**Kick-off memo: rotating seal head for 4 in pump shafts**

Plants with our large centrifugal process pumps need a replacement rotating head for the mechanical shaft seal. It turns with the shaft and runs against a fixed seat in the gland. Present heads wear a groove in the shaft, stick on deposits and then leak. We expect to make 600 a year.

**What it must fit**
- Shaft: 4.000 in (101.6 mm) h6, plain, no keyway or shoulder, up to 28 HRC.
- Seal chamber: 127 mm bore. Leave at least 2.5 mm radially all round for the flush.
- Installed length: 47.6 mm from the seat to the back of the head, fixed by the existing gland.
- Seat: lapped silicon carbide, running face 105 to 120 mm in diameter.

**What it must do**
- Seal water, oils and mild chemicals, from vacuum to 18 bar outside the head, with air on the shaft side.
- Run continuously at up to 3,600 rpm, in either direction.
- Work from -10 to 180 °C in oil, and up to 120 °C in water.
- Follow 0.8 mm of shaft float either way from the installed length.
- Stay closed after 1 mm of face wear.
- Wear no groove in the shaft, and not hang up when the liquid leaves deposits.
- Go on and come off with hand tools, with no machining of the shaft.

**Cost**
Factory cost should be at most $450 each at 600 a year, with no more than $60,000 of special tooling. Processes and suppliers are open.

Please come back with a layout, the reasons for it, and a plain statement of anything that falls short or still needs a test.

The designer's answer:

**What the pump asks of the head**

1. **Design pressure: 20.7 bar.** This is the brief's 18 bar with 15% in hand. Liquid is outside and air inside. The head must close the path along the shaft, the path between the faces and every joint between them.

2. **Travel.** From the installed length the face must follow 0.8 mm either way, plus 1 mm of wear. The worst closing case is therefore 1.8 mm of lost compression.

**Moving the face without sliding on the shaft**

3. **A metal bellows.** The usual alternative is a spring-loaded ring on a sliding O-ring. With a slightly tilted seat that O-ring strokes once a turn, 3,600 times a minute, which cuts the groove the brief complains of. A bellows bends instead, and is spring, wall and drive in one.

4. **Welded plates, not a formed tube.** The installed length leaves only 13.5 mm for the bellows. A formed tube at about 4 mm pitch gives four convolutions in the 17.5 mm free length, each taking 1.2 mm at full travel. Ten welded convolutions at 1.75 mm pitch take under 0.5 mm each.

5. **Ten convolutions.** The estimated rate is 89 N/mm. Free length is 51.6 mm, so installation compresses the head by 4.0 mm: 4.0 × 89 = 356 N. Worn 1 mm and floated 0.8 mm, 2.2 mm remains, or 196 N. Five of the same convolutions would give that load at 2 mm, and only 0.2 mm would remain.

6. **Nesting plates.** Each is 0.2 mm thick, 119 mm outside and 103.2 mm inside, with 0.4 mm flat weld lands. The troughs are 0.9 and 1.3 mm deep in turn. That leaves a 0.4 mm gap on the air side at the trough. Pressure rolls the outer sweeps onto each other there and spares the rim welds. The plates are precipitation-hardening stainless, because a soft stainless would take a set.

**Closing the faces without burning them**

7. **Nose 115.6 × 108.6 mm.** Its area is π/4 × (115.6² − 108.6²) = 1,233 mm², so the spring gives 356 / 1,233 = 0.29 MPa. The bellows' effective diameter is estimated at 110.95 mm, so the balance ratio is (115.6² − 110.95²) / (115.6² − 108.6²) = 0.67. It rises to an estimated 0.75 at design pressure, as the effective diameter shrinks to 110.4 mm. After 0.2 mm of wear the nose is 116 mm outside, and the 0.67 becomes 0.69. A nose wholly outside the effective diameter would have a ratio of at least 1, and the film carries about half the pressure. At 18 bar and 3,600 rpm its pressure-velocity value would be (1.8 × 0.5 + 0.29) × 21.1 = 25 MPa·m/s, against a usual limit of 17.5. This nose gives (1.8 × 0.25 + 0.29) × 21.1 = 15.6.

8. **Carbon graphite ring, shrunk in.** It runs well on silicon carbide, and a shrink fit keeps it in compression. An O-ring mount with drive pins would add a second elastomer, more pieces and point loads on a brittle ring. The interference is 0.315 to 0.37 mm. At 200 °C the steel outgrows the carbon by 0.24 mm, so some grip remains. The faces close with 356 + 0.75 × 2.07 × 1,233 = 2,270 N, so friction asks about 2,270 N × 0.056 m × 0.06 = 8 N m; the hot, loosest fit should hold about 35 N m (estimate).

9. **A retainer that doesn't tip the face.** A stout 2.5 mm band grips the ring. A 1.1 mm wall joins it to a light floor. The ring's tail and tapered bore bring the two sections' centroids within 1 mm of each other, so a change of grip twists the face little.

**Holding on to a plain shaft**

10. **Three set screws in a solid collar.** A clamp needs a split, which the O-ring groove can't have, so it would cost an extra piece and extra length. The thrust is π/4 × (110.4² − 101.6²) × 2.07 − 356 = 2.7 kN, or 2.8 kN when wear and float leave only 196 N of spring. Three hardened 5/16-24 cup points should hold about 5.9 kN at 5.5 N m (estimate).

11. **Outside diameter 120.65 mm.** A 9.53 mm screw standing on the shaft reaches 101.6 + 2 × 9.53 = 120.66 mm. As the cup bites, the head sinks just below the surface.

12. **O-ring between screws and bellows.** The screw holes then lie on the wet side and need no seal. The 107.24 mm groove squeezes the 3.53 mm cord by 20%. Once the screws are tight, this O-ring doesn't move.

13. **Length.** Collar 21.5, compressed bellows 13.5, and 12.6 from the bellows to the running face make 47.6 mm.

**Making 600 a year within the cost aim**

- *Collar and retainer:* turned from 316L hollow bar. It welds well, and ordinary turning leaves the tooling money for the plates. Bore, groove and weld lip of the collar are cut in one chucking. Each weld lip is 0.5 mm thick with a round neck behind it, to keep heat in the seam.
- *Plates:* 20 × 600 = 12,000 a year justify dies, two profiles only. Sweeps of about 2.5 to 5.6 mm radius strain the strip by roughly 2 to 4%, enough to take a set. Edges must be free of burrs for welding.
- *Face ring:* turned from resin-impregnated carbon tube, ground outside, lapped after fitting.
- *Bought:* the O-ring, 101.19 × 3.53 mm in FKM, and 17-4PH set screws of at least 40 HRC.

**Order of assembly**

1. Laser weld the plates in pairs at the bore, then pair to pair at the rim.
2. Harden the core on spacers that set its length. The fittings stay out of the furnace.
3. Weld the core to the retainer, then to the collar. That makes 21 seams in all.
4. Passivate and leak test.
5. Heat the weldment to 290 °C and drop the ring in. The steel grows 116 × 16.5e-6 × 270 = 0.52 mm, which leaves at least 0.14 mm of play.
6. Lap the nose flat within 0.9 micron.
7. Fold in the O-ring and start the screws.

**Check against the brief**

| Target | Verdict |
|---|---|
| Plain 101.6 mm shaft | Met: bore 101.67 H7, no shaft machining; cups at least 12 HRC harder than a 28 HRC shaft |
| 2.5 mm flush gap | Met: 3.17 mm with screws tight |
| 47.6 mm installed | Met, at 4.0 mm compression |
| Seat 105 to 120 mm | Met: nose 108.6 to 115.6 mm |
| 0.8 mm float, 1 mm wear | Met for travel: 5 mm of working compression, 1.2 mm nose; plate life to be tested |
| Vacuum to 18 bar | To be tested |
| 3,600 rpm, either way | Drive works both ways; at full pressure missed with the shaft floated in (17.6 against 17.5 MPa·m/s), otherwise to be tested |
| -10 to 180 °C in oil | To be tested, once the retainer's cold stress is settled |
| Water to 120 °C | Missed above 100 °C with the FKM O-ring; the same size in EPDM must be fitted there, to be tested |
| Mild chemicals | Not shown: the buyer must name them, for checking against 17-4PH, FKM and the carbon's resin |
| No groove, no hang-up | No groove: met, nothing slides on the shaft, though the cups leave dents. Deposits: to be tested |
| Hand tools | Going on: hexagon key, but none fits the 3.17 mm gap; the buyer must say whether the screws can be tightened outside the chamber. Coming off past the raised edges of the cup dents: to be tested |
| $450, $60,000 tooling | Not costed; hollow bar, two plate profiles and bought small parts serve it, but dies, welding and lapping need quotes before release |

**Weak spots still open**

- With the shaft floated fully in, at 18 bar and 3,600 rpm, the pressure-velocity value is about (1.8 × 0.27 + 0.35) × 21.1 = 17.6 MPa·m/s, just over the usual limit. The nose must move inward a little to lower the balance ratio.
- The lapped face may cone by about 3 micron at 100 °C and 5 at 200 °C, and more with full pressure as well. A hot face has to wear in; the combined cone, and the leakage until then, must be worked out.
- Plate stress may reach about 945 MPa at design pressure, worn and floated, against a yield near 1,000 hot. The end welds stay unhardened and are sensitive to trough depth, so first plates need a profile trace and a pressure test. Before that, the stress in the plates and at those welds has to be calculated, as the margin is thin for an estimate.
- At the tightest fit the retainer band carries an estimated 186 MPa at 20 °C and about 210 at -20 °C, against a least yield of 205. The bar must be certified for that yield, as 316L is only sure of 170, and the band may take a slight set in the cold. To rule that out, it needs a higher certified yield still, or a lighter fit with the hot grip recalculated.
- Only 1 mm of collar remains behind the screw threads. The thrust bears on that wall, so its strength needs a sum; if short, the screws move towards the O-ring.

design.py (build123d, millimetres) builds the pieces and their assembly, and ends with product, the parts list, where each made piece names the folder of its shop programs. Its other words: bodies: what moves as one, the first standing still; joins: how the copies of a body hold; joints: a tree, each at 0 in the pose drawn; springs: their two ends; order: each copy with the way it comes from, and how far; show: about six seconds of the product at work; stands: false if it is held, hung or bolted down; comes_out: pulls right out; spins: how it spins; hosted: borne by the machine named in part_of; part_of: the larger machine; yearly: how many are made in a year; spec: the ratings, loads, sizes and flows of such a product; tolerances: datums, sizes and fits that matter, by piece.

FILE: design.py
"""Rotating edge-welded bellows seal head for a 4.00 in pump shaft: face down, at free length."""
from math import cos, radians, sin, sqrt, tan

from build123d import *


SHAFT_D = 101.6
OUTER_D = 120.65
WORKING_LENGTH = 47.6
END_FLOAT = 1  # travel in hand either side of the working length
EDGE = 0.2  # broken edges

# Bellows: nesting plates of three sweeps, welded in pairs at the bore and pair to pair at the rim.
# At about 89 N/mm it presses the nose with 360 N, or 0.29 MPa, at working length.
BELLOWS_OD = 119
BELLOWS_ID = 103.2
CONVOLUTIONS = 10
PITCH = 1.75  # set by spacers while the welded core is hardened, to 0.3 over the whole stack
PLATE = 0.2  # within 0.01 after forming
PLATE_LAND = 0.4  # flat edge at which two plates meet; the weld goes 0.3 deep
# Under pressure the outer sweeps roll onto each other, which spares the rim welds
TROUGH_D = 111.4
MALE_TROUGH, FEMALE_TROUGH = 0.9, 1.3  # depths below the rim
SWEEP_D = BELLOWS_OD - 2 * PLATE_LAND
DISH = PITCH / 2 - PLATE  # the bore stands so far above the rim in a male plate, and below it in a female one

# Weld lip of collar and retainer; the round neck behind it keeps the heat in the seam
LIP = 0.5
NECK_WIDTH = 1.5
NECK_D = 117.4

# The collar's ridge and the retainer's round mouth centre the end plates and back their outer sweeps
RIDGE_R, RIDGE_ANGLE = 2.9, 30
RIDGE_ID = 113.5
RELIEF, RELIEF_D = 0.5, 111.5  # clears the end plate
MOUTH_R = 3.2
RIDGE_OD = SWEEP_D - 2 * RIDGE_R * sin(radians(RIDGE_ANGLE))
RIDGE_HEIGHT = RIDGE_R * (1 - cos(radians(RIDGE_ANGLE)))

# Drive collar
COLLAR_LENGTH = 21.5
COLLAR_BORE = 101.67  # H7, slides on a 4.000 in h6 shaft
COLLAR_CHAMFER = 0.5
O_RING_ID, O_RING_CORD = 101.19, 3.53
GLAND_D = 107.24  # AS568-242 static gland, 20% squeeze on the shaft
GLAND_WIDTH = 4.8
GLAND_Z = 8

# Set screws: ASME B18.3, 5/16-24 UNF x 3/8, hardened so that the cups sink into a shaft of up to 30 HRC.
# At 5.5 N m they lie flush and hold about 5.9 kN against 2.7 kN of thrust.
SCREWS = 3
SCREW_D, SCREW_PITCH, SCREW_LENGTH = 7.94, 1.058, 9.53
SOCKET_AF, SOCKET_DEPTH = 3.97, 4
CUP_D, CUP_DEPTH = 4.2, 1.2  # the cup's locking knurl is drawn plain
COUNTERSINK_D = 8.3
SCREW_Z = 16.5
FIRST_SCREW = -40
BACK_OFF = 1.5  # turns from touching the shaft
BITE = 45  # degrees more, as the cup sinks in

# Carbon face ring; its nose gives a balance ratio of 0.67, which rises to 0.75 at the rated pressure.
# Its tail and tapered bore bring its centroid level with the retainer's, which balances the shrink fit:
# the lapped face cones by about 3 micron at 100 C and 5 at 200 C.
RING_OD, RING_LENGTH = 116, 12.2
RING_ID = 103  # meets the shaft before the bellows can
TAPER_D, TAPER_LENGTH = 107.6, 8
SHOULDER_Z = 9.6
TAIL_D, TAIL_STEP, TAIL_END_D = 113, 1, 105  # coned to clear the end plate
RING_LEAD, RING_LEAD_ANGLE = 0.5, 20
RING_ROOT = 0.4  # inside corners
NOSE_OD, NOSE_ID = 115.6, 108.6  # runs on the pump's seat
NOSE_HEIGHT = 1.2  # wear allowance
NOSE_FLATNESS = 0.0009  # three helium light bands
SHRINK = 0.35  # interference; at 200 C the steel outgrows the carbon by 0.24
NOSE_R = (NOSE_OD + NOSE_ID) / 4
RING_LEAD_D = RING_OD - 2 * RING_LEAD * tan(radians(RING_LEAD_ANGLE))

# Face retainer: a stout band, joined to a light floor by a thin wall
RETAINER_LENGTH = 11
RETAINER_BORE = 113.6
FLOOR_Z = 3  # the ring's shoulder lies here
UNDERCUT_D, UNDERCUT_WIDTH = 118.4, 2.5  # lets the band grow evenly along its length
BAND_D = RING_OD - SHRINK
FLOOR_R = (RETAINER_BORE + RING_LEAD_D) / 4
MOUTH_DEPTH = MOUTH_R - sqrt(MOUTH_R ** 2 - ((SWEEP_D - RETAINER_BORE) / 2) ** 2)

# Places in the head
BELLOWS_Z = SHOULDER_Z + FLOOR_Z
COLLAR_Z = BELLOWS_Z + CONVOLUTIONS * PITCH
FREE_LENGTH = COLLAR_Z + COLLAR_LENGTH
COMPRESSION = FREE_LENGTH - WORKING_LENGTH
SCREW_ANGLES = [radians(FIRST_SCREW + k * 360 / SCREWS) for k in range(SCREWS)]
SCREW_WAYS = [Vector(cos(angle), sin(angle), 0) for angle in SCREW_ANGLES]
SCREW_HEAD_R = SHAFT_D / 2 + BACK_OFF * SCREW_PITCH + SCREW_LENGTH
SCREW_OUT = -(OUTER_D / 2 - SCREW_HEAD_R + SCREW_LENGTH) / SCREW_PITCH * 360
SCREW_TIGHT = BACK_OFF * 360 + BITE
SCREW_HEADS = [Plane(way * SCREW_HEAD_R + (0, 0, COLLAR_Z + SCREW_Z), z_dir=way) for way in SCREW_WAYS]


def fitting_section(length, end_chamfer, *inside):
    """Half section of an end fitting, with its weld lip at height 0; inside runs from the bore to the backing arc."""
    shoulder = LIP + NECK_WIDTH
    with BuildSketch() as section:
        with BuildLine():
            backing = TangentArc((SWEEP_D / 2, 0), inside[-1], tangent=(-1, 0))
            Polyline(backing @ 0, (BELLOWS_OD / 2, 0), (BELLOWS_OD / 2, shoulder), (OUTER_D / 2, shoulder),
                     (OUTER_D / 2, length), (inside[0][0], length), *inside)
        make_face()
        chamfer(section.vertices().group_by(Axis.X)[-1].sort_by(Axis.Y)[0], EDGE)
        chamfer(section.vertices().group_by(Axis.Y)[-1], end_chamfer)
        with Locations((OUTER_D / 2, LIP + NECK_WIDTH / 2)):
            SlotOverall(OUTER_D - NECK_D, NECK_WIDTH, mode=Mode.SUBTRACT)
    return section.sketch


def inner_rim(piece, z):
    """The smallest round edge at that height."""
    rims = piece.edges().filter_by(GeomType.CIRCLE).filter_by_position(Axis.Z, z - EDGE / 2, z + EDGE / 2)
    return rims.sort_by(SortBy.RADIUS)[0]


def make_drive_collar():
    with BuildPart() as collar:
        with BuildSketch(Plane.XZ):
            add(fitting_section(COLLAR_LENGTH, COLLAR_CHAMFER, (COLLAR_BORE / 2, RELIEF), (RELIEF_D / 2, RELIEF),
                                (RIDGE_ID / 2, -RIDGE_HEIGHT), (RIDGE_OD / 2, -RIDGE_HEIGHT)))
        revolve(axis=Axis.Z)
        chamfer(inner_rim(collar, RELIEF), COLLAR_CHAMFER)
        with Locations((0, 0, GLAND_Z)):
            Cylinder(GLAND_D / 2, GLAND_WIDTH, mode=Mode.SUBTRACT)
        chamfer([inner_rim(collar, GLAND_Z + side * GLAND_WIDTH / 2) for side in (-1, 1)], EDGE)
        with Locations(*[Plane(way * OUTER_D / 2 + (0, 0, SCREW_Z), z_dir=way) for way in SCREW_WAYS]):
            CounterSinkHole(SCREW_D / 2, COUNTERSINK_D / 2, depth=OUTER_D - COLLAR_BORE, counter_sink_angle=90)
    return collar.part


def make_face_retainer():
    with BuildPart() as retainer:
        with BuildSketch(Plane.XZ):
            add(fitting_section(RETAINER_LENGTH, EDGE, (RETAINER_BORE / 2, MOUTH_DEPTH)))
        revolve(axis=Axis.Z)
        with BuildSketch(Plane.XY.offset(FLOOR_Z)):
            Circle(BAND_D / 2)
        extrude(amount=RETAINER_LENGTH, mode=Mode.SUBTRACT)
        with BuildSketch(Plane.XY.offset(FLOOR_Z)):
            Circle(UNDERCUT_D / 2)
        extrude(amount=UNDERCUT_WIDTH, mode=Mode.SUBTRACT)
        chamfer([inner_rim(retainer, z) for z in (FLOOR_Z, RETAINER_LENGTH)], EDGE)
    return retainer.part


def make_face_ring():
    with BuildPart() as ring:
        with BuildSketch(Plane.XZ) as section:
            roots = (NOSE_ID / 2, NOSE_HEIGHT), (TAIL_D / 2, SHOULDER_Z)
            Polygon(roots[0], (NOSE_ID / 2, 0), (NOSE_OD / 2, 0), (RING_OD / 2, EDGE),
                    (RING_OD / 2, SHOULDER_Z - RING_LEAD), (RING_LEAD_D / 2, SHOULDER_Z), roots[1],
                    (TAIL_D / 2, SHOULDER_Z + TAIL_STEP), (TAIL_END_D / 2, RING_LENGTH), (RING_ID / 2, RING_LENGTH),
                    (RING_ID / 2, NOSE_HEIGHT + TAPER_LENGTH), (TAPER_D / 2, NOSE_HEIGHT), align=None)
            fillet([section.vertices().sort_by_distance(root)[0] for root in roots], RING_ROOT)
        revolve(axis=Axis.Z)
        chamfer(inner_rim(ring, RING_LENGTH), EDGE)
    return ring.part


def diaphragm(trough, dish):
    """A bellows plate, with the underside of its rim at height 0."""
    with BuildPart() as plate:
        with BuildSketch(Plane.XZ):
            with BuildLine():
                last = Line((BELLOWS_OD / 2, 0), (SWEEP_D / 2, 0))
                for level in ((TROUGH_D / 2, -trough), (BELLOWS_ID / 2 + PLATE_LAND, dish)):
                    for end in ((last @ 1 + level) / 2, level):
                        last = TangentArc(last @ 1, end, tangent=last % 1)
                Line(last @ 1, (BELLOWS_ID / 2, dish))
                offset(amount=PLATE, side=Side.RIGHT)
            make_face()
        revolve(axis=Axis.Z)
    return plate.part


def make_male_diaphragm():
    return diaphragm(MALE_TROUGH, DISH)


def make_female_diaphragm():
    return diaphragm(FEMALE_TROUGH, -DISH)


def make_set_screw():
    with BuildPart() as screw:
        with BuildSketch(Plane.XZ):
            Polygon((0, 0), (0, CUP_DEPTH - SCREW_LENGTH), (CUP_D / 2, -SCREW_LENGTH),
                    (SCREW_D / 2, (SCREW_D - CUP_D) / 2 - SCREW_LENGTH), (SCREW_D / 2, 0), align=None)
        revolve(axis=Axis.Z)
        chamfer(screw.edges().filter_by(GeomType.CIRCLE).sort_by(Axis.Z)[-1], SCREW_PITCH / 2)
        with BuildSketch():
            RegularPolygon(SOCKET_AF / 2, 6, major_radius=False)
        extrude(amount=-SOCKET_DEPTH, mode=Mode.SUBTRACT)
    return screw.part


def make_o_ring():
    with BuildPart() as o_ring:
        Torus((O_RING_ID + O_RING_CORD) / 2, O_RING_CORD / 2)
    return o_ring.part


if __name__ == "__main__":
    male, female, set_screw = make_male_diaphragm(), make_female_diaphragm(), make_set_screw()
    levels = [BELLOWS_Z + n * PITCH for n in range(CONVOLUTIONS)]
    assembly = Compound(children=[
        Location((0, 0, 0)) * make_face_ring(),  # Face ring-1
        Location((0, 0, BELLOWS_Z), (180, 0, 0)) * make_face_retainer(),  # Face retainer-1
        *[Location((0, 0, z)) * male for z in levels],  # Male diaphragm
        *[Location((0, 0, z + PITCH - PLATE)) * female for z in levels],  # Female diaphragm
        Location((0, 0, COLLAR_Z)) * make_drive_collar(),  # Drive collar-1
        Location((0, 0, COLLAR_Z + GLAND_Z)) * make_o_ring(),  # O-ring-1
        *[Location(head) * set_screw for head in SCREW_HEADS],  # Set screw
    ])

UP, DOWN = [0, 0, 1], [0, 0, -1]
PAIRS = {f"convolution {n}": (f"Male diaphragm-{n}", f"Female diaphragm-{n}") for n in range(1, CONVOLUTIONS + 1)}
PLATES = [plate for pair in PAIRS.values() for plate in pair]
WELDMENT = ["Face retainer-1", *PLATES, "Drive collar-1"]
SET_SCREWS = {f"screw {k}": [f"Set screw-{k}"] for k in range(1, SCREWS + 1)}
# Annealed hollow bar, with a yield of 205 MPa or more
FITTING = {"material": "stainless steel 316L", "finish": "stainless steel"}
STRIP = {"material": "stainless steel 17-4PH", "finish": "stainless steel", "flexible": True}
WELD_EDGE = {"at": [0, BELLOWS_OD / 2, PLATE / 2], "size": "h8"}

product = {
    "name": "Welded metal bellows seal head, 4.00 in shaft",
    "yearly": 600,
    "part_of": "centrifugal process pump",
    "stands": False,  # at work the pump's shaft holds it; off the pump it stands on its face
    "pieces": {
        "Drive collar": {"folder": "drive_collar", **FITTING},
        "Face retainer": {"folder": "face_retainer", **FITTING},
        "Male diaphragm": {"folder": "male_diaphragm", **STRIP},
        "Female diaphragm": {"folder": "female_diaphragm", **STRIP},
        # A resin-impregnated carbon graphite
        "Face ring": {"folder": "face_ring", "material": "graphite", "finish": "black graphite"},
        # FKM bears 200 C in oil; for water over 100 C the same size is fitted in EPDM
        "O-ring": {"bought": f"ORING {O_RING_ID}x{O_RING_CORD}", "material": "rubber FKM", "finish": "black rubber"},
        "Set screw": {"bought": "socket set screw 5/16-24 x 3/8, knurled cup point, ASME B18.3, 17-4PH, 40 HRC min",
                      "material": "stainless steel 17-4PH", "finish": "stainless steel", "grams": 3,
                      "threads": [{"male": True, "d": SCREW_D, "pitch": SCREW_PITCH,
                                   "from": [0, 0, 0], "to": [0, 0, -SCREW_LENGTH]}]}},
    "bodies": {"collar": ["Drive collar-1", "O-ring-1", *PLATES], "face": ["Face retainer-1", "Face ring-1"],
               **SET_SCREWS},
    # Laser edge welds all round, without filler; their beads aren't drawn
    "joins": [*[[a, b, "weld"] for a, b in zip(PLATES, WELDMENT[2:])],
              ["Face ring-1", "Face retainer-1", "press"],  # shrunk in, with the weldment at 290 C
              ["O-ring-1", "Drive collar-1", "press"]],  # folded in, it springs out into its gland
    "joints": [
        # Nothing slides: the plates bend, and also let the face tilt a little to follow the seat. The pump sets
        # the length. The range is the elastic travel from free length, with no stop in the head
        {"name": "compress", "type": "slide", "on": "collar", "moves": "face", "at": [0, 0, BELLOWS_Z], "axis": UP,
         "range": [0, COMPRESSION + END_FLOAT], "hosted": True},
        # The screws end their travel on the shaft
        *[{"name": name, "type": "screw", "on": "collar", "moves": name, "pitch": SCREW_PITCH, "at": head.origin,
           "axis": -head.z_dir, "range": [SCREW_OUT, SCREW_TIGHT], "comes_out": True}
          for name, head in zip(SET_SCREWS, SCREW_HEADS)]],
    # The plates bend in series as one spring, unloaded as drawn; each is listed with the stack's ends
    "springs": [{"copy": plate, "from": ["face", [0, 0, BELLOWS_Z]], "to": ["collar", [0, 0, COLLAR_Z]]}
                for plate in PLATES],
    "spins": {"axis": UP, "at": [0, 0, 0]},  # the pump's shaft turns it, either way
    "order": [
        *[{"group": name, "steps": [{"put": [lower]}, {"put": [upper], "from": UP, "travel": 10}]}
          for name, (lower, upper) in PAIRS.items()],
        {"group": "bellows", "steps": [{"put": [f"@{name}"], "from": UP, "travel": 10} for name in PAIRS]},
        {"put": ["Face retainer-1"]},
        {"put": ["@bellows"], "from": UP, "travel": 20},
        {"put": ["Drive collar-1"], "from": UP, "travel": 20},
        {"put": ["Face ring-1"], "from": DOWN, "travel": 20},
        {"put": ["O-ring-1"], "from": UP, "travel": 30},
        *[{"put": screw, "from": way, "travel": 20} for screw, way in zip(SET_SCREWS.values(), SCREW_WAYS)]],
    "show": [
        {"move": dict.fromkeys(SET_SCREWS, SCREW_TIGHT), "seconds": 1},  # locked to the shaft
        {"move": {"compress": COMPRESSION}, "seconds": 1.2},  # the gland is bolted up
        {"move": {"spin": 360, "compress": COMPRESSION + END_FLOAT}, "seconds": 1.5, "steady": True},
        {"move": {"spin": 720, "compress": COMPRESSION - END_FLOAT}, "seconds": 1.5, "steady": True},
        {"move": {"compress": 0}, "seconds": 0.8}],
    "spec": {
        "bar": 20.7, "rpm": 3600, "range_c": [-20, 200], "celsius": [-20, 200], "use": "wet",
        "size": [OUTER_D, OUTER_D, FREE_LENGTH],  # with the screws tight
        "mates": [["Drive collar-1", f"shaft {SHAFT_D}", [0, 0, FREE_LENGTH], UP],
                  ["Face ring-1", "stationary seat", [0, 0, 0], DOWN]],
        "wetted": [*WELDMENT, "Face ring-1", "O-ring-1", *[screw for screw, in SET_SCREWS.values()]],
        "meets": ["water", "oil", "mild chemicals"],
        # Spring and hydraulic closing force at the rated pressure and full travel, with a tenth in hand
        "loads": [{"on": "Face ring-1", "newtons": 2660, "way": UP}]},
    "tolerances": {
        "Drive collar": {"general": "ISO 2768-fH",
                         "datums": [[GLAND_D / 2, 0, COLLAR_LENGTH], [0, COLLAR_BORE / 2, GLAND_Z / 2]],
                         "features": [{"at": [0, 0, GLAND_Z / 2], "d": COLLAR_BORE, "size": "H7", "ra": 0.8},
                                      {"at": [0, 0, GLAND_Z], "d": GLAND_D, "size": "H8", "ra": 0.8}, WELD_EDGE]},
        "Face retainer": {"general": "ISO 2768-fH", "datums": [[FLOOR_R, 0, FLOOR_Z]],
                          "features": [{"at": [0, BAND_D / 2, RETAINER_LENGTH - 1], "size": "H7", "ra": 0.8},
                                       WELD_EDGE]},
        # The bore's height is that after hardening on the spacers
        **{plate: {"datums": [[(BELLOWS_OD - PLATE_LAND) / 2, 0, 0], WELD_EDGE["at"]],
                   "features": [WELD_EDGE, {"at": [(BELLOWS_ID + PLATE_LAND) / 2, 0, dish], "place": 0.05},
                                {"at": [0, BELLOWS_ID / 2, dish + PLATE / 2], "size": "JS10", "position": 0.1}]}
           for plate, dish in (("Male diaphragm", DISH), ("Female diaphragm", -DISH))},
        # The nose is gauged in the finished head
        "Face ring": {"general": "ISO 2768-fH", "datums": [[FLOOR_R, 0, SHOULDER_Z]],
                      "features": [{"at": [0, RING_OD / 2, SHOULDER_Z / 2], "size": [0, 0.02], "ra": 0.8},
                                   {"at": [0, NOSE_R, 0], "place": 0.05, "flatness": NOSE_FLATNESS, "ra": 0.2}]}},
}
